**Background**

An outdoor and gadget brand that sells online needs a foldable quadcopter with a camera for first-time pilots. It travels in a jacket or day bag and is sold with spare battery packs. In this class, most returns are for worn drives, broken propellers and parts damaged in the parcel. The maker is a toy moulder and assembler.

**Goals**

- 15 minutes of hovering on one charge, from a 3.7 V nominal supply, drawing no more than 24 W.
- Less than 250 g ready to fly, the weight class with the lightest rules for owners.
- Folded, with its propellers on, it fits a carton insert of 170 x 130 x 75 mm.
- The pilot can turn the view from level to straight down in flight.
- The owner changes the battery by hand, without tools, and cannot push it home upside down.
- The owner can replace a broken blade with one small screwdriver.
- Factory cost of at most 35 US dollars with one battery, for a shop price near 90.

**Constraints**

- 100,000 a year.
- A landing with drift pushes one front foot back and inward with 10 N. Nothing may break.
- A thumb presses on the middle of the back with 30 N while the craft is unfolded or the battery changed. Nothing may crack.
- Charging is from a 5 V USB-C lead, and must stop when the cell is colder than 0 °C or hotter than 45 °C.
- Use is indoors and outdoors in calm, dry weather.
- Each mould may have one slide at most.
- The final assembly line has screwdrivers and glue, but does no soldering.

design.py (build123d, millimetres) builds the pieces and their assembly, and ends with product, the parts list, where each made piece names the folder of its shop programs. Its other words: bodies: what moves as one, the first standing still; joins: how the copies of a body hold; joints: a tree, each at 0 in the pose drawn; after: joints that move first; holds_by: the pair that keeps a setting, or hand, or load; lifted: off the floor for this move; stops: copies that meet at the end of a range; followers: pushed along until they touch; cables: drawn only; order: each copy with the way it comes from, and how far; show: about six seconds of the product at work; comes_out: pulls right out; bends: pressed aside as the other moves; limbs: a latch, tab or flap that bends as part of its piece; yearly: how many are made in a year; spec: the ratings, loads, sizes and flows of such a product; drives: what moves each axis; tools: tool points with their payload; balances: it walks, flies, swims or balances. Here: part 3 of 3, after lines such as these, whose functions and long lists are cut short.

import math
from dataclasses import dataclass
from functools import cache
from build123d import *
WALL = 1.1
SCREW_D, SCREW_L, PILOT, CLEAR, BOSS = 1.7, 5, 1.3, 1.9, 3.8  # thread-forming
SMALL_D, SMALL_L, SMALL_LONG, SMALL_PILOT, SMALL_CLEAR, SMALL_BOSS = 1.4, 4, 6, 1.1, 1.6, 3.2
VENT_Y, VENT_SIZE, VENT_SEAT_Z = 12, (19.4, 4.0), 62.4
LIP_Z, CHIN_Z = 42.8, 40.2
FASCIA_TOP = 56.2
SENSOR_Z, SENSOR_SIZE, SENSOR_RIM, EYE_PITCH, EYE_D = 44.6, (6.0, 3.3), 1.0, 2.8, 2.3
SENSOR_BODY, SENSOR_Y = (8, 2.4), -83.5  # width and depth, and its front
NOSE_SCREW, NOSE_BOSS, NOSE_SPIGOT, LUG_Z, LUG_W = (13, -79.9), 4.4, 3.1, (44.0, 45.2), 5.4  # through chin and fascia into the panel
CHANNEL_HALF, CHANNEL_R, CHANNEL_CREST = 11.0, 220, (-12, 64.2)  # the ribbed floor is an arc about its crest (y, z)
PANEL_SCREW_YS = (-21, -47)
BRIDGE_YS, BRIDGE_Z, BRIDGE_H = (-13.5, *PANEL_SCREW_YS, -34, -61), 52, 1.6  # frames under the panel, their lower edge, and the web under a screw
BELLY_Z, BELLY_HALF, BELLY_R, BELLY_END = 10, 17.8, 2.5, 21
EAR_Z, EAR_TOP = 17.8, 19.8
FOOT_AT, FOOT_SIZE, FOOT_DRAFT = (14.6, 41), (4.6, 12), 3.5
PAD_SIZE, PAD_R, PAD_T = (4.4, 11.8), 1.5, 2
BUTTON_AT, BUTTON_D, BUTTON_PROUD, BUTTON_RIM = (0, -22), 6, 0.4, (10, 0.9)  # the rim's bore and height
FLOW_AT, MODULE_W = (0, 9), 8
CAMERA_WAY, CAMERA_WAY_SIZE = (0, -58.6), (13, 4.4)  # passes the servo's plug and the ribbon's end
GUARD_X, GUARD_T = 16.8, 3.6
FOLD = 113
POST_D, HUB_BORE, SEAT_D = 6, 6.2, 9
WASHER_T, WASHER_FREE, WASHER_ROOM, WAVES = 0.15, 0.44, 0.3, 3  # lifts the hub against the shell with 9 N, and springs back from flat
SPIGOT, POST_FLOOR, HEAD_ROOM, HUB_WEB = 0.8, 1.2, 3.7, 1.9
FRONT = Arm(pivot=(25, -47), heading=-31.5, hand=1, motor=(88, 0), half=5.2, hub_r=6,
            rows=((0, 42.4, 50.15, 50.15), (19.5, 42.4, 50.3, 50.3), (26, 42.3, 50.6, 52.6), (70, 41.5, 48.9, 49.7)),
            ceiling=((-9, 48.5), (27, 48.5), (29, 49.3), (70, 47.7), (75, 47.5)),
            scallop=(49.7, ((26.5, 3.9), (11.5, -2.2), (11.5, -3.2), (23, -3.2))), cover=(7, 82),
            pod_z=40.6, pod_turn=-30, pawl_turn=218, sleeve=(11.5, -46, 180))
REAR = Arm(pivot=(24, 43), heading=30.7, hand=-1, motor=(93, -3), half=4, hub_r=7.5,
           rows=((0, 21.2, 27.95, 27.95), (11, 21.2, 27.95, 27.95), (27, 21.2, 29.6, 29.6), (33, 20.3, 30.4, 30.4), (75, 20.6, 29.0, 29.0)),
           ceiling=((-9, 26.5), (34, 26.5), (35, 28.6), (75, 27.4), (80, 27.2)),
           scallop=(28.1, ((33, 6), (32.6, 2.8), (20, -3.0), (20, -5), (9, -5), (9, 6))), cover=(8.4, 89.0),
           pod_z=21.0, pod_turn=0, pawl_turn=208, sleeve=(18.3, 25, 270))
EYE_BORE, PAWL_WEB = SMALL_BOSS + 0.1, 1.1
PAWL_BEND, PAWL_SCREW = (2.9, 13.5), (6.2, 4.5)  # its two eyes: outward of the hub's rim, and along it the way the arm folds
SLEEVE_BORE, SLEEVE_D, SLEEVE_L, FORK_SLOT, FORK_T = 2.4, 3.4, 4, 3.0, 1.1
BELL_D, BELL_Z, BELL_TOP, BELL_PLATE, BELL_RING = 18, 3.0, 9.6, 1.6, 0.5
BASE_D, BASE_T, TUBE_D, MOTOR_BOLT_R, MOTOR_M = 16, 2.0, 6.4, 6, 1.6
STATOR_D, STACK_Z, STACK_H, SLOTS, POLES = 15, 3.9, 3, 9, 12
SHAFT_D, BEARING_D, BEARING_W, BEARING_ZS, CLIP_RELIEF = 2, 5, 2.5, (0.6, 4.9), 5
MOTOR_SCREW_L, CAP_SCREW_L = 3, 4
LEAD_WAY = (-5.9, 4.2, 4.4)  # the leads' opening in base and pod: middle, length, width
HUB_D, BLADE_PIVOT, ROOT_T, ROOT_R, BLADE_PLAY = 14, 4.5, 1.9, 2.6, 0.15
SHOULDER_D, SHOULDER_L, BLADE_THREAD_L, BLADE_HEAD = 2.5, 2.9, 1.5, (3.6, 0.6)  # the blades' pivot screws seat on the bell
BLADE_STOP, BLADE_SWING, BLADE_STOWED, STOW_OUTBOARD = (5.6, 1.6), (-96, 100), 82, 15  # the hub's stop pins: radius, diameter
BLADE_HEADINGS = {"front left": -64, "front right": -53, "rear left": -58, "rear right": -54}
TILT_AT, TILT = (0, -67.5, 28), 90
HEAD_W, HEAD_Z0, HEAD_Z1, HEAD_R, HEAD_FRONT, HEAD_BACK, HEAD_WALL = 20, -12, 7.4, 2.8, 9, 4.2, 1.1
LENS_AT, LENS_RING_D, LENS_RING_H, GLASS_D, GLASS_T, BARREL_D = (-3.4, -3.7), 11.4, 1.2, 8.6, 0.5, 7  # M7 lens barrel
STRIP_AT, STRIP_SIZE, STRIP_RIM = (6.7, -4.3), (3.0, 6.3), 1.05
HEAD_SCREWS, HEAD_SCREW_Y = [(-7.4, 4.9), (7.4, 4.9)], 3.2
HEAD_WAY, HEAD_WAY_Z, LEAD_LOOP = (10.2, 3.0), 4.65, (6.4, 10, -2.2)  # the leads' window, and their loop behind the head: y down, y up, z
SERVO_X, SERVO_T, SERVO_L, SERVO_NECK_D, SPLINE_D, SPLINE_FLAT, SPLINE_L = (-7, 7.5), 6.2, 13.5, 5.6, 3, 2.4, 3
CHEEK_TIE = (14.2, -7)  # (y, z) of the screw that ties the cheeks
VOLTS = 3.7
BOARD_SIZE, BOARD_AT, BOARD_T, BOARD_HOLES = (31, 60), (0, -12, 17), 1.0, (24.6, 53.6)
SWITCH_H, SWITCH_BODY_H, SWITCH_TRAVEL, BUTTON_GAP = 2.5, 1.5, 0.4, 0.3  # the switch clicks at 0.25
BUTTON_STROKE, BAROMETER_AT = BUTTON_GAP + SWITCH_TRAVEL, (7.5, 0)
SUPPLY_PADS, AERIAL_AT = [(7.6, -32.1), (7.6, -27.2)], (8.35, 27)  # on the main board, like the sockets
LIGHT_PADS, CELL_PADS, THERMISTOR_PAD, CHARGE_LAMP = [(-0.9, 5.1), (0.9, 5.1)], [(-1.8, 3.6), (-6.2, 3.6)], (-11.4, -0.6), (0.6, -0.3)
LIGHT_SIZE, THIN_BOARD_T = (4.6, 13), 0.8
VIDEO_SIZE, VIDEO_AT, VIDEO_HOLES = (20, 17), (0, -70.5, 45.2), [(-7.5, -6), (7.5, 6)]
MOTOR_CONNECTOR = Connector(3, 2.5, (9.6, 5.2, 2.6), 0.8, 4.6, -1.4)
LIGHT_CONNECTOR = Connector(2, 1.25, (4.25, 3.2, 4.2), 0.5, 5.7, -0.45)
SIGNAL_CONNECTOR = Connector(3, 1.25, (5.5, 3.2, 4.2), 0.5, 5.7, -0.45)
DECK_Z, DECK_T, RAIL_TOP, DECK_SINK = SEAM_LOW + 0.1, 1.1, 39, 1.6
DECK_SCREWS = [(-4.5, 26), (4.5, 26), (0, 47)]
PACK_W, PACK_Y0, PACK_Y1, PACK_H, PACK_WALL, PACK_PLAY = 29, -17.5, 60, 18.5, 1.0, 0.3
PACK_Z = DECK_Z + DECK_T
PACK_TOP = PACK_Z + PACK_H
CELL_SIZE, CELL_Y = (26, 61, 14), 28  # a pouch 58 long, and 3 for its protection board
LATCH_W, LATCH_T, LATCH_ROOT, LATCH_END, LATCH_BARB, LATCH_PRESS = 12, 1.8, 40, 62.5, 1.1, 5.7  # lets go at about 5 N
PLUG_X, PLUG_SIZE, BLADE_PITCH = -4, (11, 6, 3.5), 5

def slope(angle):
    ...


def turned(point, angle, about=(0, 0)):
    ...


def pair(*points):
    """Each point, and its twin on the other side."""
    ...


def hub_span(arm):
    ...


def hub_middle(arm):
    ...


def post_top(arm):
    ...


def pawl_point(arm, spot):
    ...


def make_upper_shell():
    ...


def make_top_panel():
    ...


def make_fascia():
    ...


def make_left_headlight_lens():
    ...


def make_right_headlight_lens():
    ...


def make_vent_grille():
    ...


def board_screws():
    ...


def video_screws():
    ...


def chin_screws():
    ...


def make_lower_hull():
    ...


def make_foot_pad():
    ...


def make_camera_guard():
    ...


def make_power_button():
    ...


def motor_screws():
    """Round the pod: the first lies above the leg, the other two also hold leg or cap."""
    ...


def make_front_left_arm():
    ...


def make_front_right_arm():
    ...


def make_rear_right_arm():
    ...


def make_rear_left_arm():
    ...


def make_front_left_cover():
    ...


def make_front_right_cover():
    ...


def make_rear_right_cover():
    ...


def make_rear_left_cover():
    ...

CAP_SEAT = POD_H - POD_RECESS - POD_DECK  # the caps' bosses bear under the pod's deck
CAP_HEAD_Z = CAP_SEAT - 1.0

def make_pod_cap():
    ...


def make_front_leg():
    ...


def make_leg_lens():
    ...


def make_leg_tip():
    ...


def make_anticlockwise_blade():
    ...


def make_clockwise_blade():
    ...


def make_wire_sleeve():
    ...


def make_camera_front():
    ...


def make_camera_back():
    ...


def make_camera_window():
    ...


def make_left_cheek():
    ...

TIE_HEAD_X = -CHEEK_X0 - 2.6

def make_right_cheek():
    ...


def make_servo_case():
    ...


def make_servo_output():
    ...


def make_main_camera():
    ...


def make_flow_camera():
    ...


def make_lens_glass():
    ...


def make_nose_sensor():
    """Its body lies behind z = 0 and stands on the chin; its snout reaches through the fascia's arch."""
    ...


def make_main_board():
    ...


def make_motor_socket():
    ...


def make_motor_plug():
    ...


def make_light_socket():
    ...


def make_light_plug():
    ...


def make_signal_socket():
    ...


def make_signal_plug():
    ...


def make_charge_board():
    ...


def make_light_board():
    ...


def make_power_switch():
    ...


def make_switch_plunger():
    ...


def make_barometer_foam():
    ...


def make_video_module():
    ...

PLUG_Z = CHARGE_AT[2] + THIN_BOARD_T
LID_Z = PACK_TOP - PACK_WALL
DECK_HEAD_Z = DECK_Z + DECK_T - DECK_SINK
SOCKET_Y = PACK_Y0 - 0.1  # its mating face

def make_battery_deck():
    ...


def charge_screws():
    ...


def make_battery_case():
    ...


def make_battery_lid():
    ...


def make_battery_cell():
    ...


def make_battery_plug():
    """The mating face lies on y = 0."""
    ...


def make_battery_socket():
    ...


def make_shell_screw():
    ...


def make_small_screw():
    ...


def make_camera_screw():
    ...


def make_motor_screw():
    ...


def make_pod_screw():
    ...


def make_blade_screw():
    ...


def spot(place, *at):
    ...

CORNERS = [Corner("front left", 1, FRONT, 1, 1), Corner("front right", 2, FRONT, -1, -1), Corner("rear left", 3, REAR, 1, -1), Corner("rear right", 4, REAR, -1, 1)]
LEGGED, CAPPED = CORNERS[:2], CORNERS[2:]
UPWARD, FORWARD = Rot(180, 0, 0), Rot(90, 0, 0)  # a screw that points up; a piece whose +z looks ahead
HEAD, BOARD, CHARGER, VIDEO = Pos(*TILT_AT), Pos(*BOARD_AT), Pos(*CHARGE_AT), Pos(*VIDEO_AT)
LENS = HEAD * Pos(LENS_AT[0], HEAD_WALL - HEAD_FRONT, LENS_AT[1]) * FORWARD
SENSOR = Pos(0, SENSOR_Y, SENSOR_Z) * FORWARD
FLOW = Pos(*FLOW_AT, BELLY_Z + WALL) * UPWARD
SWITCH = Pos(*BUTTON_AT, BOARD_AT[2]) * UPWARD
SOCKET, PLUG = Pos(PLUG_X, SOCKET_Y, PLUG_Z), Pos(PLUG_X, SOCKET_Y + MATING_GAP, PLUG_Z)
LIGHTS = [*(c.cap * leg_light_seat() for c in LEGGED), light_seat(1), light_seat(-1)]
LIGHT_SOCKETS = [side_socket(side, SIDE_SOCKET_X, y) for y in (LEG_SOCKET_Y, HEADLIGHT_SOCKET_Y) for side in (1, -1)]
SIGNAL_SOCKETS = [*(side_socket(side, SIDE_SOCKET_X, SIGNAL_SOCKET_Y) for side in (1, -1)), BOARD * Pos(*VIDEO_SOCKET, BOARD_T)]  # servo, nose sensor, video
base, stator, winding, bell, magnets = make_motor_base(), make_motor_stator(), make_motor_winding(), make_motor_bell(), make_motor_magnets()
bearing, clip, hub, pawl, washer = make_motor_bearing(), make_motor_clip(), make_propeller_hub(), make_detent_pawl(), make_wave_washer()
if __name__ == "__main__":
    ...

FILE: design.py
    anticlockwise, clockwise, light, tip, cap, pad = make_anticlockwise_blade(), make_clockwise_blade(), make_light_board(), make_leg_tip(), make_pod_cap(), make_foot_pad()
    shell_screw, small_screw, camera_screw = make_shell_screw(), make_small_screw(), make_camera_screw()
    motor_screw, pod_screw, blade_screw, sleeve = make_motor_screw(), make_pod_screw(), make_blade_screw(), make_wire_sleeve()
    motor_socket, light_socket, signal_socket = make_motor_socket(), make_light_socket(), make_signal_socket()
    motor_plug, light_plug, signal_plug = make_motor_plug(), make_light_plug(), make_signal_plug()
    assembly = Compound(children=[
        Pos() * make_lower_hull(),  # Lower hull-1
        Pos() * make_upper_shell(),  # Upper shell-1
        Pos() * make_top_panel(),  # Top panel-1
        Pos() * make_fascia(),  # Fascia-1
        Pos() * make_left_headlight_lens(),  # Left headlight lens-1
        Pos() * make_right_headlight_lens(),  # Right headlight lens-1
        Pos(0, VENT_Y, VENT_SEAT_Z) * make_vent_grille(),  # Vent grille-1
        SENSOR * make_nose_sensor(),  # Nose sensor-1
        *[Pos(*at) * pad for at in pair(FOOT_AT)],  # Foot pad
        *[Pos(x, 0, 0) * make_camera_guard() for x in (GUARD_X, -GUARD_X)],  # Camera guard
        CORNERS[0].root * make_front_left_arm(),  # Front left arm-1
        CORNERS[1].root * make_front_right_arm(),  # Front right arm-1
        CORNERS[2].root * make_rear_left_arm(),  # Rear left arm-1
        CORNERS[3].root * make_rear_right_arm(),  # Rear right arm-1
        CORNERS[0].root * make_front_left_cover(),  # Front left cover-1
        CORNERS[1].root * make_front_right_cover(),  # Front right cover-1
        CORNERS[2].root * make_rear_left_cover(),  # Rear left cover-1
        CORNERS[3].root * make_rear_right_cover(),  # Rear right cover-1
        *[c.root * Pos(0, 0, hub_span(c.arm)[0]) * washer for c in CORNERS],  # Wave washer
        *[c.pawl * pawl for c in CORNERS],  # Detent pawl
        *[c.sleeve * Pos(0, 0, -SLEEVE_L / 2) * sleeve for c in CORNERS],  # Wire sleeve
        *[c.cap * make_front_leg() for c in LEGGED],  # Front leg
        *[c.cap * make_leg_lens() for c in LEGGED],  # Leg lens
        *[c.cap * tip for c in LEGGED],  # Leg tip
        *[c.cap * cap for c in CAPPED],  # Pod cap
        *[place * light for place in LIGHTS],  # Light board
        *[c.motor * base for c in CORNERS],  # Motor base
        *[c.motor * stator for c in CORNERS],  # Motor stator
        *[c.motor * winding for c in CORNERS],  # Motor winding
        *[c.motor * Pos(0, 0, z) * bearing for c in CORNERS for z in BEARING_ZS],  # Motor bearing
        *[c.rotor * bell for c in CORNERS],  # Motor bell
        *[c.rotor * magnets for c in CORNERS],  # Motor magnets
        *[c.rotor * Pos(0, 0, 0.15) * clip for c in CORNERS],  # Motor clip
        *[c.rotor * Pos(0, 0, BELL_TOP) * hub for c in CORNERS],  # Propeller hub
        *[c.blade(k) * anticlockwise for c in CORNERS if c.spin > 0 for k in (0, 1)],  # Anticlockwise blade
        *[c.blade(k) * clockwise for c in CORNERS if c.spin < 0 for k in (0, 1)],  # Clockwise blade
        HEAD * make_camera_front(),  # Camera front-1
        HEAD * make_camera_back(),  # Camera back-1
        HEAD * Pos(STRIP_AT[0], -HEAD_FRONT, STRIP_AT[1]) * FORWARD * make_camera_window(),  # Camera window-1
        LENS * make_main_camera(),  # Main camera-1
        LENS * Pos(0, 0, HEAD_WALL + LENS_RING_H - GLASS_T - 0.1) * make_lens_glass(),  # Lens glass-1
        HEAD * make_servo_case(),  # Servo case-1
        HEAD * make_servo_output(),  # Servo output-1
        HEAD * make_left_cheek(),  # Left cheek-1
        HEAD * make_right_cheek(),  # Right cheek-1
        BOARD * make_main_board(),  # Main board-1
        *[c.socket * motor_socket for c in CORNERS],  # Motor socket
        *[c.socket * motor_plug for c in CORNERS],  # Motor plug
        *[place * light_socket for place in LIGHT_SOCKETS],  # Light socket
        *[place * light_plug for place in LIGHT_SOCKETS],  # Light plug
        *[place * signal_socket for place in SIGNAL_SOCKETS],  # Signal socket
        *[place * signal_plug for place in SIGNAL_SOCKETS],  # Signal plug
        SWITCH * make_power_switch(),  # Power switch-1
        SWITCH * make_switch_plunger(),  # Switch plunger-1
        Pos(*BUTTON_AT, BELLY_Z) * make_power_button(),  # Power button-1
        BOARD * Pos(*BAROMETER_AT, BOARD_T) * make_barometer_foam(),  # Barometer foam-1
        FLOW * make_flow_camera(),  # Flow camera-1
        VIDEO * make_video_module(),  # Video module-1
        Pos() * make_battery_deck(),  # Battery deck-1
        SOCKET * make_battery_socket(),  # Battery socket-1
        Pos() * make_battery_case(),  # Battery case-1
        Pos() * make_battery_lid(),  # Battery lid-1
        Pos(0, CELL_Y, PACK_Z + PACK_WALL) * make_battery_cell(),  # Battery cell-1
        CHARGER * make_charge_board(),  # Charge board-1
        PLUG * make_battery_plug(),  # Battery plug-1
        *[c.root * Pos(0, 0, post_top(c.arm) - SPIGOT - POST_FLOOR) * UPWARD * shell_screw for c in CORNERS],  # Pivot screw
        *[Pos(0, y, FASCIA_TOP - BRIDGE_H) * UPWARD * shell_screw for y in PANEL_SCREW_YS],  # Panel screw
        *[Pos(*at, LUG_Z[0] - POST_FLOOR) * UPWARD * shell_screw for at in pair(NOSE_SCREW)],  # Nose screw
        *[Pos(*at, BOARD_AT[2] + BOARD_T) * shell_screw for at in board_screws()],  # Board screw
        *[Pos(*at, DECK_HEAD_Z) * shell_screw for at in DECK_SCREWS],  # Deck screw
        *[Pos(*at, CHIN_Z + WALL) * small_screw for at in chin_screws()],  # Chin screw
        *[Pos(*at, hub_middle(arm) + PAWL_WEB / 2) * small_screw for arm in (FRONT, REAR) for at in pair(pawl_point(arm, PAWL_SCREW))],  # Pawl screw
        *[Pos(*at, VIDEO_AT[2] + THIN_BOARD_T) * small_screw for at in video_screws()],  # Video screw
        *[Pos(*at, PLUG_Z) * small_screw for at in charge_screws()],  # Charger screw
        *[HEAD * Pos(x, HEAD_SCREW_Y, z) * Rot(-90, 0, 0) * camera_screw for x, z in HEAD_SCREWS],  # Camera screw
        HEAD * Pos(TIE_HEAD_X, *CHEEK_TIE) * Rot(0, -90, 0) * camera_screw,  # Camera screw-3
        *[c.cap * Pos(*motor_screws()[0], CAP_SEAT) * UPWARD * motor_screw for c in CORNERS],  # Motor screw
        *[c.cap * Pos(*at, CAP_HEAD_Z) * UPWARD * pod_screw for c in CORNERS for at in motor_screws()[1:]],  # Pod screw
        *[c.blade(k) * Pos(0, 0, SHOULDER_L) * blade_screw for c in CORNERS for k in (0, 1)],  # Blade screw
    ])


# ---------------------------------------------------------------- Product
def listed(vector):
    return [round(v, 3) for v in vector]


def copies(piece, *numbers):
    return [f"{piece}-{n}" for n in numbers]


def twin_numbers(corner):
    return 2 * corner.number - 1, 2 * corner.number


def blades(corner):
    first = 1 if corner.arm is FRONT else 3
    return copies("Anticlockwise blade" if corner.spin > 0 else "Clockwise blade", first, first + 1)


def motor_fixed(c):
    return [f"Motor {part}-{c.number}" for part in ("base", "stator", "winding")] + copies("Motor bearing", *twin_numbers(c))


def motor_turning(c):
    return [f"Motor {part}-{c.number}" for part in ("bell", "magnets", "clip")]


def under_pod(c):
    return [f"{piece}-{c.number}" for piece in ("Front leg", "Leg lens", "Leg tip", "Light board")] if c.arm is FRONT else [f"Pod cap-{c.number - 2}"]


def made(name, material, finish, **more):
    return {name: {"folder": name.lower().replace(" ", "_"), "material": material, "finish": finish, **more}}


def bought(name, what, material, finish, grams, **more):
    return {name: {"bought": what, "material": material, "finish": finish, "grams": grams, **more}}


def tapped(places, z0, z1):
    return [{"male": False, "d": MOTOR_M, "pitch": 0.35, "from": [*at, z0], "to": [*at, z1]} for at in places]


def put(names, way=None, travel=20):
    step = {"put": [names] if isinstance(names, str) else names}
    return step | {"from": listed(way), "travel": travel} if way else step


def group(name, *steps):
    return {"group": name, "steps": list(steps)}


def heading(place, *way):
    return spot(place, *way) - place.position


UP, DOWN, AHEAD, ASTERN, LEFT, RIGHT = (0, 0, 1), (0, 0, -1), (0, -1, 0), (0, 1, 0), (1, 0, 0), (-1, 0, 0)
WIRE_Z, CELL_FRONT = DECK_Z - 2, CELL_Y - CELL_SIZE[1] / 2
PLUGGED = {"Motor": len(CORNERS), "Light": len(LIGHT_SOCKETS), "Signal": len(SIGNAL_SOCKETS)}


def connectors(half):
    return [f"{use} {half}-{n + 1}" for use, count in PLUGGED.items() for n in range(count)]


def arm_steps(c):
    n, leg = c.number, []
    if c.arm is FRONT:
        leg = [group(f"{c.name} leg", put(f"Front leg-{n}"), put(f"Light board-{n}", heading(LIGHTS[n - 1], 0, 1, 0), 30),
                     put(f"Leg lens-{n}", heading(c.cap, 1, 0, 0)), put(f"Leg tip-{n}", DOWN))]
    return [*leg, group(f"{c.name} arm", put(c.piece("arm-1")), put(motor_fixed(c) + motor_turning(c), UP), put(f"Motor screw-{n}", DOWN),
                        put(f"@{c.name} leg" if leg else under_pod(c), DOWN), put(copies("Pod screw", *twin_numbers(c)), DOWN, 50),
                        put(c.piece("cover-1"), heading(c.root, 0, c.flip, 0)), put(blades(c), UP), put(f"Propeller hub-{n}", UP), put(copies("Blade screw", *twin_numbers(c)), UP))]


def wire(d, colour, *corners):
    """A wire through corners (body, point), each rounded to a little over three diameters."""
    bodies, points = [body for body, _ in corners], [Vector(p) for _, p in corners]
    ways = [(b - a).normalized() for a, b in zip(points, points[1:])]
    through = [[bodies[0], listed(points[0]), listed(ways[0])]]
    for body, p, before, after in zip(bodies[1:], points[1:], ways, ways[1:]):
        back = max(3.3 * d * slope(before.get_angle(after) / 2), 0.8)
        through += [[body, listed(p - before * back), listed(before)], [body, listed(p + after * back), listed(after)]]
    return {"d": d, "finish": f"{colour} plastic", "through": [*through, [bodies[-1], listed(points[-1]), listed(ways[-1])]]}


def on(body, *points):
    return [(body, p) for p in points]


def into_plug(place, kind, k, z):
    """The last two corners of a wire: over its pole at the height z, and down into the plug."""
    top = spot(place, kind.pole(k), 0, kind.mated)
    return [(top.X, top.Y, z), top]


def through_arm(c, start, in_bundle, onward):
    """From the pod along the channel, round the pivot post between the hub's rings and through the sleeve. Folding slackens it."""
    arm, (across, up) = c.arm, in_bundle
    level = hub_middle(arm) + up
    inside = [(arm.motor[0] - 11.5, across - 0.6, start[-1].Z + 0.4), (36, across - 0.6, level), (24, across - 0.6, level), (11, arm.half - 2.9 + across, level), (4.8, 3.4 + across, level), (-1.7, 4.9 + across, level)]
    gripped = [spot(c.sleeve, -up, -c.flip * across, z) for z in (-6 if arm is FRONT else -10, 7)]
    return [*on(f"{c.name} arm", *start, *(spot(c.root, x, c.flip * y, z) for x, y, z in inside)), *on("frame", *gripped, *onward)]


def arm_wires(c):
    lead_x, kind = LEAD_WAY[0] + 0.3, MOTOR_CONNECTOR
    for k, colour in enumerate(("red", "black", "white")):
        y = c.flip * (k - 1) * 1.1
        start = [spot(c.motor, lead_x, y, STACK_Z - 0.8), spot(c.motor, lead_x, y, -4.0)]
        face, bend = (spot(c.socket, kind.pole(k), out, kind.mated - 1) for out in (kind.size[1] / 2 - kind.wall, 8))
        loop = [] if c.arm is FRONT else [(bend.X + c.side * 3, 17, 23 + 1.1 * k)]
        yield wire(1.0, colour, *through_arm(c, start, turned((0.6, 0), 120 * k), [*loop, bend, face]))
    for k, colour in enumerate(("red", "black") if c.arm is FRONT else ()):
        pad = spot(LIGHTS[c.number - 1], *LIGHT_PADS[k], THIN_BOARD_T + 0.2)
        start = [pad, spot(c.cap, 1.9, -LIGHT_PADS[k][0], 2.4), spot(c.cap, -8, c.flip * (0.6 - 0.6 * k), 2.4)]
        onward = [(c.side * (10.4 + 0.6 * k), -29, WIRE_Z), *into_plug(LIGHT_SOCKETS[c.number - 1], LIGHT_CONNECTOR, k, WIRE_Z)]
        yield wire(0.5, colour, *through_arm(c, start, turned((0.9, 0), 60 + 120 * k), onward))


def camera_loop(x):
    """Out of the head's back, down and up again in a loop of 24 mm, and through the chin. Looking straight down takes 17 of them."""
    down, up, low = LEAD_LOOP
    loop = [spot(HEAD, x, y, z) for y, z in ((down, HEAD_WAY_Z), (down, low), (up, low))]
    return [*on("camera", *loop), *on("frame", (x, CAMERA_WAY[1], CHIN_Z - 1.2))]


def body_wires():
    for k, colour in enumerate(("red", "black")):
        x, z, pad = PLUG_X + BLADE_PITCH * (0.5 - k), PLUG_Z + PLUG_SIZE[2] / 2, spot(BOARD, *SUPPLY_PADS[k], BOARD_T)
        yield wire(2.0, colour, *on("frame", (x, SOCKET_Y - PLUG_SIZE[1], z), (x, pad.Y + 7, z), (pad.X, pad.Y, 31), pad))
        pad = spot(CHARGER, *CELL_PADS[k], 0)
        yield wire(1.6, colour, *on("battery", (pad.X, CELL_FRONT + 0.5, 33), (pad.X, pad.Y - 1.2, 33), pad))
        for n, side in ((2, 1), (3, -1)):
            x, y = LIGHT_PADS[k]
            way = [spot(LIGHTS[n], x, y, THIN_BOARD_T + 0.2), spot(LIGHTS[n], x, y + 3.2, THIN_BOARD_T + 0.2), (side * (12.6 + 0.6 * k), -72, 48), (side * (8.4 + 0.6 * k), -51, 48.6), (side * (12.4 + 0.6 * k), -27, WIRE_Z)]
            yield wire(0.5, colour, *on("frame", *way, *into_plug(LIGHT_SOCKETS[n], LIGHT_CONNECTOR, k, WIRE_Z)))
    pad = spot(CHARGER, *THERMISTOR_PAD, 0)
    yield wire(0.5, "white", *on("battery", (-8.2, CELL_FRONT + 0.5, 37), (-8.2, pad.Y, 37), (pad.X, pad.Y, 39.5), pad))
    servo, sensor, video = SIGNAL_SOCKETS
    for k, colour in enumerate(("red", "black", "yellow")):
        x = 2.6 + 0.7 * k
        way = [(x, CAMERA_WAY[1], 43.4), (x + 4, -52, 43.4), (x + 5.6, -29, WIRE_Z), *into_plug(servo, SIGNAL_CONNECTOR, k, WIRE_Z + 0.6)]
        yield wire(0.5, colour, *on("camera", spot(HEAD, x, 0, SERVO_T / 2), spot(HEAD, x, 0, HEAD_WAY_Z)), *camera_loop(x), *on("frame", *way))
        x = 0.7 * (k - 1)
        way = [spot(SENSOR, x, -1, -SENSOR_BODY[1]), (x, -75, SENSOR_Z - 1), (x - 9, -65, SENSOR_Z - 1), (x - 9, -52, SENSOR_Z - 1), (x - 9, -29, WIRE_Z)]
        yield wire(0.5, colour, *on("frame", *way, *into_plug(sensor, SIGNAL_CONNECTOR, k, WIRE_Z + 0.6)))
        x = 1.6 + 0.7 * k
        yield wire(0.6, colour, *on("frame", spot(VIDEO, x, 7.5, 1.4), (x, -50, VIDEO_AT[2] + 1.4), *into_plug(video, SIGNAL_CONNECTOR, k, WIRE_Z + 1)))
    x = LENS_AT[0] + 2
    way = [(x, CAMERA_WAY[1], VIDEO_AT[2] + 1.4), spot(VIDEO, x, 7.5, 1.4)]
    yield wire(0.3, "orange", *on("camera", spot(LENS, 2, MODULE_W / 2, -2), spot(HEAD, x, -5.8, HEAD_WAY_Z)), *camera_loop(x), *on("frame", *way))
    way = [spot(FLOW, 0, MODULE_W / 2, -2.4), (-7, 0, 13.5), (-7, -44, 13.5), (-7, -47.6, 16.6), (-7, -50, VIDEO_AT[2] + 1.4), spot(VIDEO, -7, 7.5, 1.4)]
    yield wire(0.3, "orange", *on("frame", *way))
    plug, (x, y), floor, sole = spot(BOARD, *AERIAL_AT, BOARD_T + 1.8), FOOT_AT, EAR_Z + WALL + 0.5, PAD_T + WALL + 0.6
    yield wire(0.8, "black", *on("frame", plug, (plug.X, 21, plug.Z), (x, 31, floor), (x, y - 4.2, floor), (x, y - 3.8, sole), (x, y + 4.5, sole)))


def stowed(c):
    """Both blades folded back over the arm, a little outboard."""
    turn = c.heading + c.flip * (180 + STOW_OUTBOARD) - 90 - BLADE_HEADINGS[c.name]
    return {f"{c.name} rotor": round((turn + 180) % 360 - 180, 1), f"{c.name} blade 1": BLADE_STOWED, f"{c.name} blade 2": -BLADE_STOWED}


def folds_after(c):
    rear = CORNERS[2 + (c.side < 0)]
    return stowed(c) if c is rear else stowed(rear) | {f"{rear.name} fold": rear.flip * FOLD} | stowed(c)


def blade_range(c):
    return sorted(c.spin * angle for angle in BLADE_SWING)


def spun(turns):
    return {f"{c.name} rotor": stowed(c)[f"{c.name} rotor"] + c.spin * 360 * turns for c in CORNERS}


GREY, MID_GREY, DARK_GREY, BLACK = "#c9cacc plastic", "#9d9ea1 plastic", "#6c6d70 plastic", "#18181a plastic"
MOTOR, SERVO = "brushless outrunner motor 1503, 4000 KV, 3.7 V 4.5 A, shaft 2, leads 26 AWG", "micro servo 2 g, 3.7 V, plastic gears, 0.015 N m"
TACTILE = "tactile switch 5.1 x 5.1 x 2.5, surface mount, 3.5 N"
SHELL_SCREW, SMALL_SCREW = {"bought": f"TAPPING {SCREW_D}x{SCREW_L}"}, {"bought": f"TAPPING {SMALL_D}x{SMALL_L}"}

product = {
    "name": "Folding brushless camera quadcopter",
    "yearly": 100000,
    "balances": True,
    "pieces": {
        **made("Lower hull", "ABS", GREY), **made("Upper shell", "ABS", GREY), **made("Top panel", "ABS", MID_GREY), **made("Fascia", "ABS", DARK_GREY),
        **made("Left headlight lens", "PC", "#6ff5f0 plastic"), **made("Right headlight lens", "PC", "#6ff5f0 plastic"), **made("Vent grille", "ABS", BLACK),
        **made("Foot pad", "rubber", "black rubber"), **made("Camera guard", "ABS", DARK_GREY),
        **{name: entry for c in CORNERS for kind in ("arm", "cover") for name, entry in made(c.piece(kind), "ABS", GREY).items()},
        **made("Detent pawl", "acetal (POM)", "white plastic", flexible=True),
        **made("Front leg", "ABS", GREY), **made("Leg lens", "PC", "#9db4ff plastic"), **made("Leg tip", "rubber", "black rubber"), **made("Pod cap", "ABS", GREY),
        **made("Propeller hub", "PA6", BLACK), **made("Anticlockwise blade", "PA6", "#303033 plastic"), **made("Clockwise blade", "PA6", "#303033 plastic"),
        **made("Camera front", "ABS", BLACK), **made("Camera back", "ABS", BLACK), **made("Camera window", "PC", MID_GREY),
        **made("Left cheek", "ABS", BLACK), **made("Right cheek", "ABS", BLACK), **made("Power button", "ABS", GREY),
        **made("Battery deck", "ABS", DARK_GREY), **made("Battery case", "ABS", GREY), **made("Battery lid", "ABS", GREY),
        **made("Main board", "FR4", "green plastic"), **made("Charge board", "FR4", "green plastic"), **made("Light board", "FR4", "green plastic"),
        **bought("Motor base", MOTOR, "aluminium 6061-T6", "black anodised", 0.9, threads=tapped(motor_screws(), 0, BASE_T)),
        **bought("Motor stator", MOTOR, "electrical steel", "blackened steel", 1.6),
        **bought("Motor winding", MOTOR, "copper", "copper", 1.1),
        **bought("Motor bearing", MOTOR, "bearing steel", "steel", 0.2),
        **bought("Motor bell", MOTOR, "aluminium and steel", "stainless steel", 2.2, threads=tapped(pair((BLADE_PIVOT, 0)), BELL_TOP, BELL_TOP - BELL_PLATE)),
        **bought("Motor magnets", MOTOR, "NdFeB", "nickel", 0.95),
        **bought("Motor clip", MOTOR, "spring steel", "blackened steel", 0.02),
        **bought("Servo case", SERVO, "ABS", BLACK, 1.9), **bought("Servo output", SERVO, "acetal", "white plastic", 0.1),
        **bought("Wave washer", f"wave spring washer 6.4 x {SEAT_D} x {WASHER_T}, {WAVES} waves, {WASHER_FREE} high when free and {WASHER_ROOM} fitted", "stainless spring steel 301", "stainless steel", 0.03, flexible=True),
        **bought("Motor socket", "keyed board socket, 3 poles, 2.5 pitch, 7 A", "PA6 and brass", "white plastic", 0.2),
        **bought("Motor plug", "keyed crimp plug, 3 poles, 2.5 pitch, 7 A, wires sideways", "PA6 and brass", "white plastic", 0.15),
        **{name: entry for use, kind in (("Light", LIGHT_CONNECTOR), ("Signal", SIGNAL_CONNECTOR)) for half, what in (("socket", "board socket"), ("plug", "crimp plug"))
           for name, entry in bought(f"{use} {half}", f"keyed {what}, {kind.poles} poles, 1.25 pitch, 1 A", "PA6 and brass", "white plastic", 0.05).items()},
        **bought("Wire sleeve", "silicone sleeve 2.4 x 3.4, 4 long", "silicone rubber", "black rubber", 0.02),
        **bought("Main camera", "camera module on ribbon, M7 lens, 120 degrees", "plastic and glass", "#10151c plastic", 0.6),
        **bought("Flow camera", "optical flow camera module on ribbon", "plastic and glass", BLACK, 0.4),
        **bought("Lens glass", "cover glass 8.6 x 0.5", "glass", "clear", 0.07),
        **bought("Video module", "Wi-Fi video module 2.4 GHz with printed aerial, 3.7 V 0.4 A", "FR4 and tinplate", "#1b3f8f plastic", 2.4),
        **bought("Nose sensor", "infrared proximity sensor, emitter and receiver, open collector, 3 to 5 V 20 mA", "epoxy", BLACK, 0.15),
        **bought("Power switch", TACTILE, "PA6", BLACK, 0.1), **bought("Switch plunger", TACTILE, "PA6", BLACK, 0.01),
        **bought("Barometer foam", "self-adhesive open-cell foam cap 5 x 5 x 3", "foam", "black rubber", 0.01),
        **bought("Battery cell", "lithium polymer pouch cell 142658, 3.7 V 2 Ah 25C, with 40 A protection board and 10k thermistor", "cell in aluminium foil", "aluminium", 39),
        **bought("Battery plug", "blade connector plug, 2 poles, 30 A, funnel entry, board mount", "PA6 and brass", BLACK, 0.6),
        **bought("Battery socket", "blade connector socket, 2 poles, 30 A, with mounting ears and 18 AWG leads", "PA6 and brass", BLACK, 0.8),
        **{f"{use} screw": SHELL_SCREW for use in ("Pivot", "Panel", "Nose", "Board", "Deck")},
        **{f"{use} screw": SMALL_SCREW for use in ("Chin", "Pawl", "Video", "Charger")},
        "Camera screw": {"bought": f"TAPPING {SMALL_D}x{SMALL_LONG}"},
        "Motor screw": {"bought": f"ISO7045 M{MOTOR_M}x{MOTOR_SCREW_L} with locking patch"},
        "Pod screw": {"bought": f"ISO7045 M{MOTOR_M}x{CAP_SCREW_L} with locking patch"},
        **bought("Blade screw", "propeller shoulder screw M1.6 x 1.5, shoulder 2.5 x 2.9, head 3.6, cross recess, locking patch", "steel", "blackened steel", 0.17,
                 threads=[{"male": True, "d": MOTOR_M, "pitch": 0.35, "from": [0, 0, -SHOULDER_L], "to": [0, 0, -SHOULDER_L - BLADE_THREAD_L]}]),
    },
    "bodies": {
        "frame": ["Lower hull-1"],
        **{f"{c.name} arm": [c.piece("arm-1"), c.piece("cover-1"), *motor_fixed(c), *under_pod(c), f"Motor screw-{c.number}", *copies("Pod screw", *twin_numbers(c))] for c in CORNERS},
        **{f"{c.name} rotor": [*motor_turning(c), f"Propeller hub-{c.number}", *copies("Blade screw", *twin_numbers(c))] for c in CORNERS},
        **{f"{c.name} blade {k + 1}": [blades(c)[k]] for c in CORNERS for k in (0, 1)},
        "camera": ["Camera front-1", "Camera back-1", "Camera window-1", "Main camera-1", "Lens glass-1", "Servo case-1", *copies("Camera screw", 1, 2)],
        "button": ["Power button-1"], "plunger": ["Switch plunger-1"],
        "battery": ["Battery case-1", "Battery lid-1", "Battery cell-1", "Charge board-1", "Battery plug-1", *copies("Charger screw", 1, 2)],
    },
    "joins": [
        *([c.piece("cover-1"), c.piece("arm-1"), "glue"] for c in CORNERS),  # the bond closes the arm's section against twisting
        *([socket, "Main board-1", "solder"] for socket in connectors("socket")), *([*mates, "press"] for mates in zip(connectors("plug"), connectors("socket"))),
        *([f"Wire sleeve-{c.number}", "Lower hull-1", "clamp"] for c in CORNERS),  # the soft sleeve gives, not the fork's jaws
        *([f"{piece}-{n}", f"Front leg-{n}", how] for n in (1, 2) for piece, how in (("Leg lens", "glue"), ("Light board", "glue"), ("Leg tip", "press"))),
        *([name, "Lower hull-1", "glue"] for name in (*copies("Foot pad", 1, 2), *copies("Light board", 3, 4), "Flow camera-1")),
        *([name, "Fascia-1", "glue"] for name in ("Left headlight lens-1", "Right headlight lens-1")),
        *([name, "Camera front-1", "glue"] for name in ("Main camera-1", "Lens glass-1", "Camera window-1")),
        ["Vent grille-1", "Upper shell-1", "glue"], ["Barometer foam-1", "Main board-1", "glue"],
        ["Power switch-1", "Main board-1", "solder"], ["Battery plug-1", "Charge board-1", "solder"],
        ["Battery cell-1", "Battery case-1", "glue"],  # double-sided tape
        ["Battery lid-1", "Battery case-1", "weld"],  # ultrasonic
    ],
    "joints": [
        *({"name": f"{c.name} fold", "type": "hinge", "on": "frame", "moves": f"{c.name} arm", "at": listed(spot(c.root, 0, 0, hub_middle(c.arm))), "axis": UP,
           "range": sorted((0, c.flip * FOLD)), "after": folds_after(c), "lifted": True, "holds_by": [f"Detent pawl-{c.number}", c.piece("arm-1")]} for c in CORNERS),
        *({"name": f"{c.name} rotor", "type": "hinge", "on": f"{c.name} arm", "moves": f"{c.name} rotor", "at": listed(spot(c.motor, 0, 0, STACK_Z)), "axis": UP} for c in CORNERS),
        *({"name": f"{c.name} blade {k + 1}", "type": "hinge", "on": f"{c.name} rotor", "moves": f"{c.name} blade {k + 1}", "at": listed(spot(c.blade(k), 0, 0, ROOT_T / 2)),
           "axis": UP, "range": blade_range(c), "holds_by": "load"} for c in CORNERS for k in (0, 1)),
        {"name": "camera tilt", "type": "hinge", "on": "frame", "moves": "camera", "at": TILT_AT, "axis": LEFT, "range": [0, TILT]},
        {"name": "battery slide", "type": "slide", "on": "frame", "moves": "battery", "at": [0, CELL_Y, PACK_Z], "axis": ASTERN, "range": [0, PACK_Y1 - PACK_Y0],
         "comes_out": True, "after": {"battery latch": LATCH_PRESS}, "holds_by": ["Battery lid-1", "Upper shell-1"]},
        {"name": "power button", "type": "slide", "on": "frame", "moves": "button", "at": [*BUTTON_AT, BELLY_Z], "axis": UP, "range": [0, BUTTON_STROKE], "holds_by": "hand"},
        {"name": "switch travel", "type": "slide", "on": "frame", "moves": "plunger", "at": listed(spot(SWITCH, 0, 0, SWITCH_BODY_H)), "axis": UP, "range": [0, SWITCH_TRAVEL]},
    ],
    "followers": [{"joint": "switch travel", "between": ["Switch plunger-1", "Power button-1"], "toward": -1}],
    "limbs": [{"name": "battery latch", "of": "Battery lid-1", "box": [[-LATCH_W / 2 - 0.3, LATCH_ROOT + 0.5, LID_Z - 1.5], [LATCH_W / 2 + 0.3, LATCH_END + 1, PACK_TOP + 4]],
               "at": [0, LATCH_ROOT + 0.5, PACK_TOP - LATCH_T / 2], "axis": RIGHT, "range": [0, LATCH_PRESS]}],
    "stops": [*({"joint": f"{c.name} fold", "at": at, "between": [c.piece("arm-1"), "Lower hull-1"]} for c in CORNERS for at in (0, c.flip * FOLD)),
              *({"joint": f"{c.name} blade {k + 1}", "at": at, "between": [blades(c)[k], f"Propeller hub-{c.number}"]} for c in CORNERS for k in (0, 1) for at in blade_range(c)),
              {"joint": "power button", "at": 0, "between": ["Power button-1", "Lower hull-1"]},
              {"joint": "power button", "at": BUTTON_STROKE, "between": ["Power button-1", "Power switch-1"]},
              {"joint": "battery slide", "at": 0, "between": ["Battery case-1", "Battery deck-1"]}],
    "bends": [[f"Detent pawl-{c.number}", c.piece("arm-1")] for c in CORNERS],
    # A 4000 KV motor gives 2.4 mN m an ampere: 2.5 A steadily, 4.5 A at full throttle on 3.7 V; the speed is that without load.
    # At 3.7 V a propeller runs at 9700 rpm and lifts 0.84 N, so the four lift 1.8 times the weight; they hover at 7200 rpm.
    "drives": [*({"joint": f"{c.name} rotor", "by": [f"Motor stator-{c.number}", f"Motor bell-{c.number}"], "rated": 0.006, "peak": 0.011, "speed": 14800 * 6} for c in CORNERS),
               {"joint": "camera tilt", "by": ["Servo output-1", "Servo case-1"], "rated": 0.007, "peak": 0.015, "speed": 60}],
    "tools": [{"on": "Main camera-1", "at": listed(LENS.position), "payload_kg": 0}],
    # Rails: PACK, 3.7 V from the 50 A cell through its 40 A protection, the 30 A plug and two 18 AWG wires.
    # VBAT, from PACK through the main switch and a 1 milliohm shunt: 6.5 A in a hover, 19 A at full throttle, and up to 28 A for 70 ms after a step
    # on a full pack; the flight controller reads the shunt and eases the throttle above 22 A. +3V0, 0.1 A, from PACK through the main board's regulator.
    # VBUS, 5 V 0.5 A, from USB-C to the pack's charger, which the cell's thermistor stops outside 0 to 45 C. The pack is pulled out to be charged.
    # Each motor: three half bridges and their controller, a 7 A plug and three 26 AWG wires through its arm, 4.5 A and 7 A in a step.
    # Its position comes from the back-EMF, and its controller lets go when that fails.
    # Tilt servo: VBAT and a pulse from the flight controller. Nose sensor: VBAT and an input. Video module: VBAT and a serial line.
    # Each has three wires and a plug. Lights: VBAT and a switched return, two wires and a plug each.
    # The control aerial is a coaxial lead on a U.FL plug, whose bare last 31 mm hang in the left rear foot, clear of board and cell.
    # Held for two seconds, the button in the belly turns a latch chip on or off, and with it the main switch and the regulator: that cuts the drives without the firmware.
    "cables": [*(w for c in CORNERS for w in arm_wires(c)), *body_wires()],

    "order": [
        *(step for c in CORNERS for step in arm_steps(c)),
        group("camera head", put("Camera front-1"), put(["Lens glass-1", "Camera window-1"], AHEAD), put("Main camera-1", ASTERN), put(["Servo case-1", "Servo output-1"], ASTERN),
              put("Camera back-1", ASTERN), put(copies("Camera screw", 1, 2), ASTERN), put("Left cheek-1", LEFT, 30), put("Right cheek-1", RIGHT), put("Camera screw-3", RIGHT)),
        group("main board", put("Main board-1"), put(["Power switch-1", "Switch plunger-1"], DOWN), put("Barometer foam-1", UP), put(connectors("socket"), UP)),
        group("nose", put("Fascia-1"), put(["Left headlight lens-1", "Right headlight lens-1"], ASTERN)),
        group("canopy", put("Upper shell-1"), put("Vent grille-1", DOWN, 50), put("@nose", AHEAD), put("Top panel-1", UP), put(copies("Panel screw", 1, 2), DOWN, 40)),
        group("charger", put("Charge board-1"), put("Battery plug-1", UP)),
        group("battery", put("Battery case-1"), put("Battery cell-1", UP), put("@charger", UP), put(copies("Charger screw", 1, 2), UP), put("Battery lid-1", UP)),
        put("Lower hull-1"), put(copies("Foot pad", 1, 2), DOWN), put(["Power button-1", "Flow camera-1"], UP, 50),
        # The battery socket's leads are soldered to the board on the bench; nothing is soldered in the hull
        put("@main board", UP, 50), put(copies("Board screw", 1, 2, 3, 4), UP, 50),
        put("@camera head", DOWN, 40), put(copies("Chin screw", 5, 6), UP), put(copies("Camera guard", 1, 2), AHEAD, 40), put(copies("Chin screw", 1, 2, 3, 4), UP),
        put(copies("Wave washer", 1, 2, 3, 4), UP, 40), *(put(f"@{c.name} arm", UP, 60) for c in CORNERS),
        put(copies("Detent pawl", 1, 2, 3, 4), UP, 40), put(copies("Pawl screw", 1, 2, 3, 4), UP, 40), put(copies("Wire sleeve", 1, 2, 3, 4), UP, 40),
        put("Nose sensor-1", UP), put("Video module-1", UP), put(copies("Video screw", 1, 2), UP), put(copies("Light board", 3, 4), UP), put(connectors("plug"), UP, 40),
        put("Battery deck-1", UP, 40), put(copies("Deck screw", 1, 2, 3), UP, 30), put("Battery socket-1", UP),
        put("@canopy", UP, 50), put(copies("Pivot screw", 1, 2, 3, 4) + copies("Nose screw", 1, 2), DOWN, 50), put("@battery", ASTERN, 80),
    ],
    "show": [
        {"move": {"power button": BUTTON_STROKE}, "seconds": 0.1},
        {"move": {"power button": 0}, "light": True, "seconds": 0.1},
        {"move": spun(2) | {"camera tilt": TILT}, "seconds": 1.5, "steady": True},
        {"move": spun(4) | {"camera tilt": 0}, "seconds": 1.2, "steady": True},
        {"move": {joint: angle for c in CORNERS for joint, angle in stowed(c).items() if "blade" in joint}, "seconds": 0.6},
        {"move": {f"{c.name} fold": c.flip * FOLD for c in CAPPED}, "seconds": 1},
        {"move": {f"{c.name} fold": c.flip * FOLD for c in LEGGED}, "seconds": 1},
        {"move": {"battery latch": LATCH_PRESS}, "seconds": 0.2},
        {"move": {"battery slide": 40}, "seconds": 0.6},
    ],
    "spec": {"grams": 170, "volts": VOLTS, "watts": 24, "run_hours": 0.25,
             "loads": [{"on": "Leg tip-1", "newtons": 10, "way": listed(heading(LEGGED[0].cap, -1, 0, 0))},  # a landing with drift
                       {"on": "Top panel-1", "newtons": 30, "way": DOWN, "at": [0, -17, CHANNEL_CREST[1]]}]},  # a thumb on its back
}
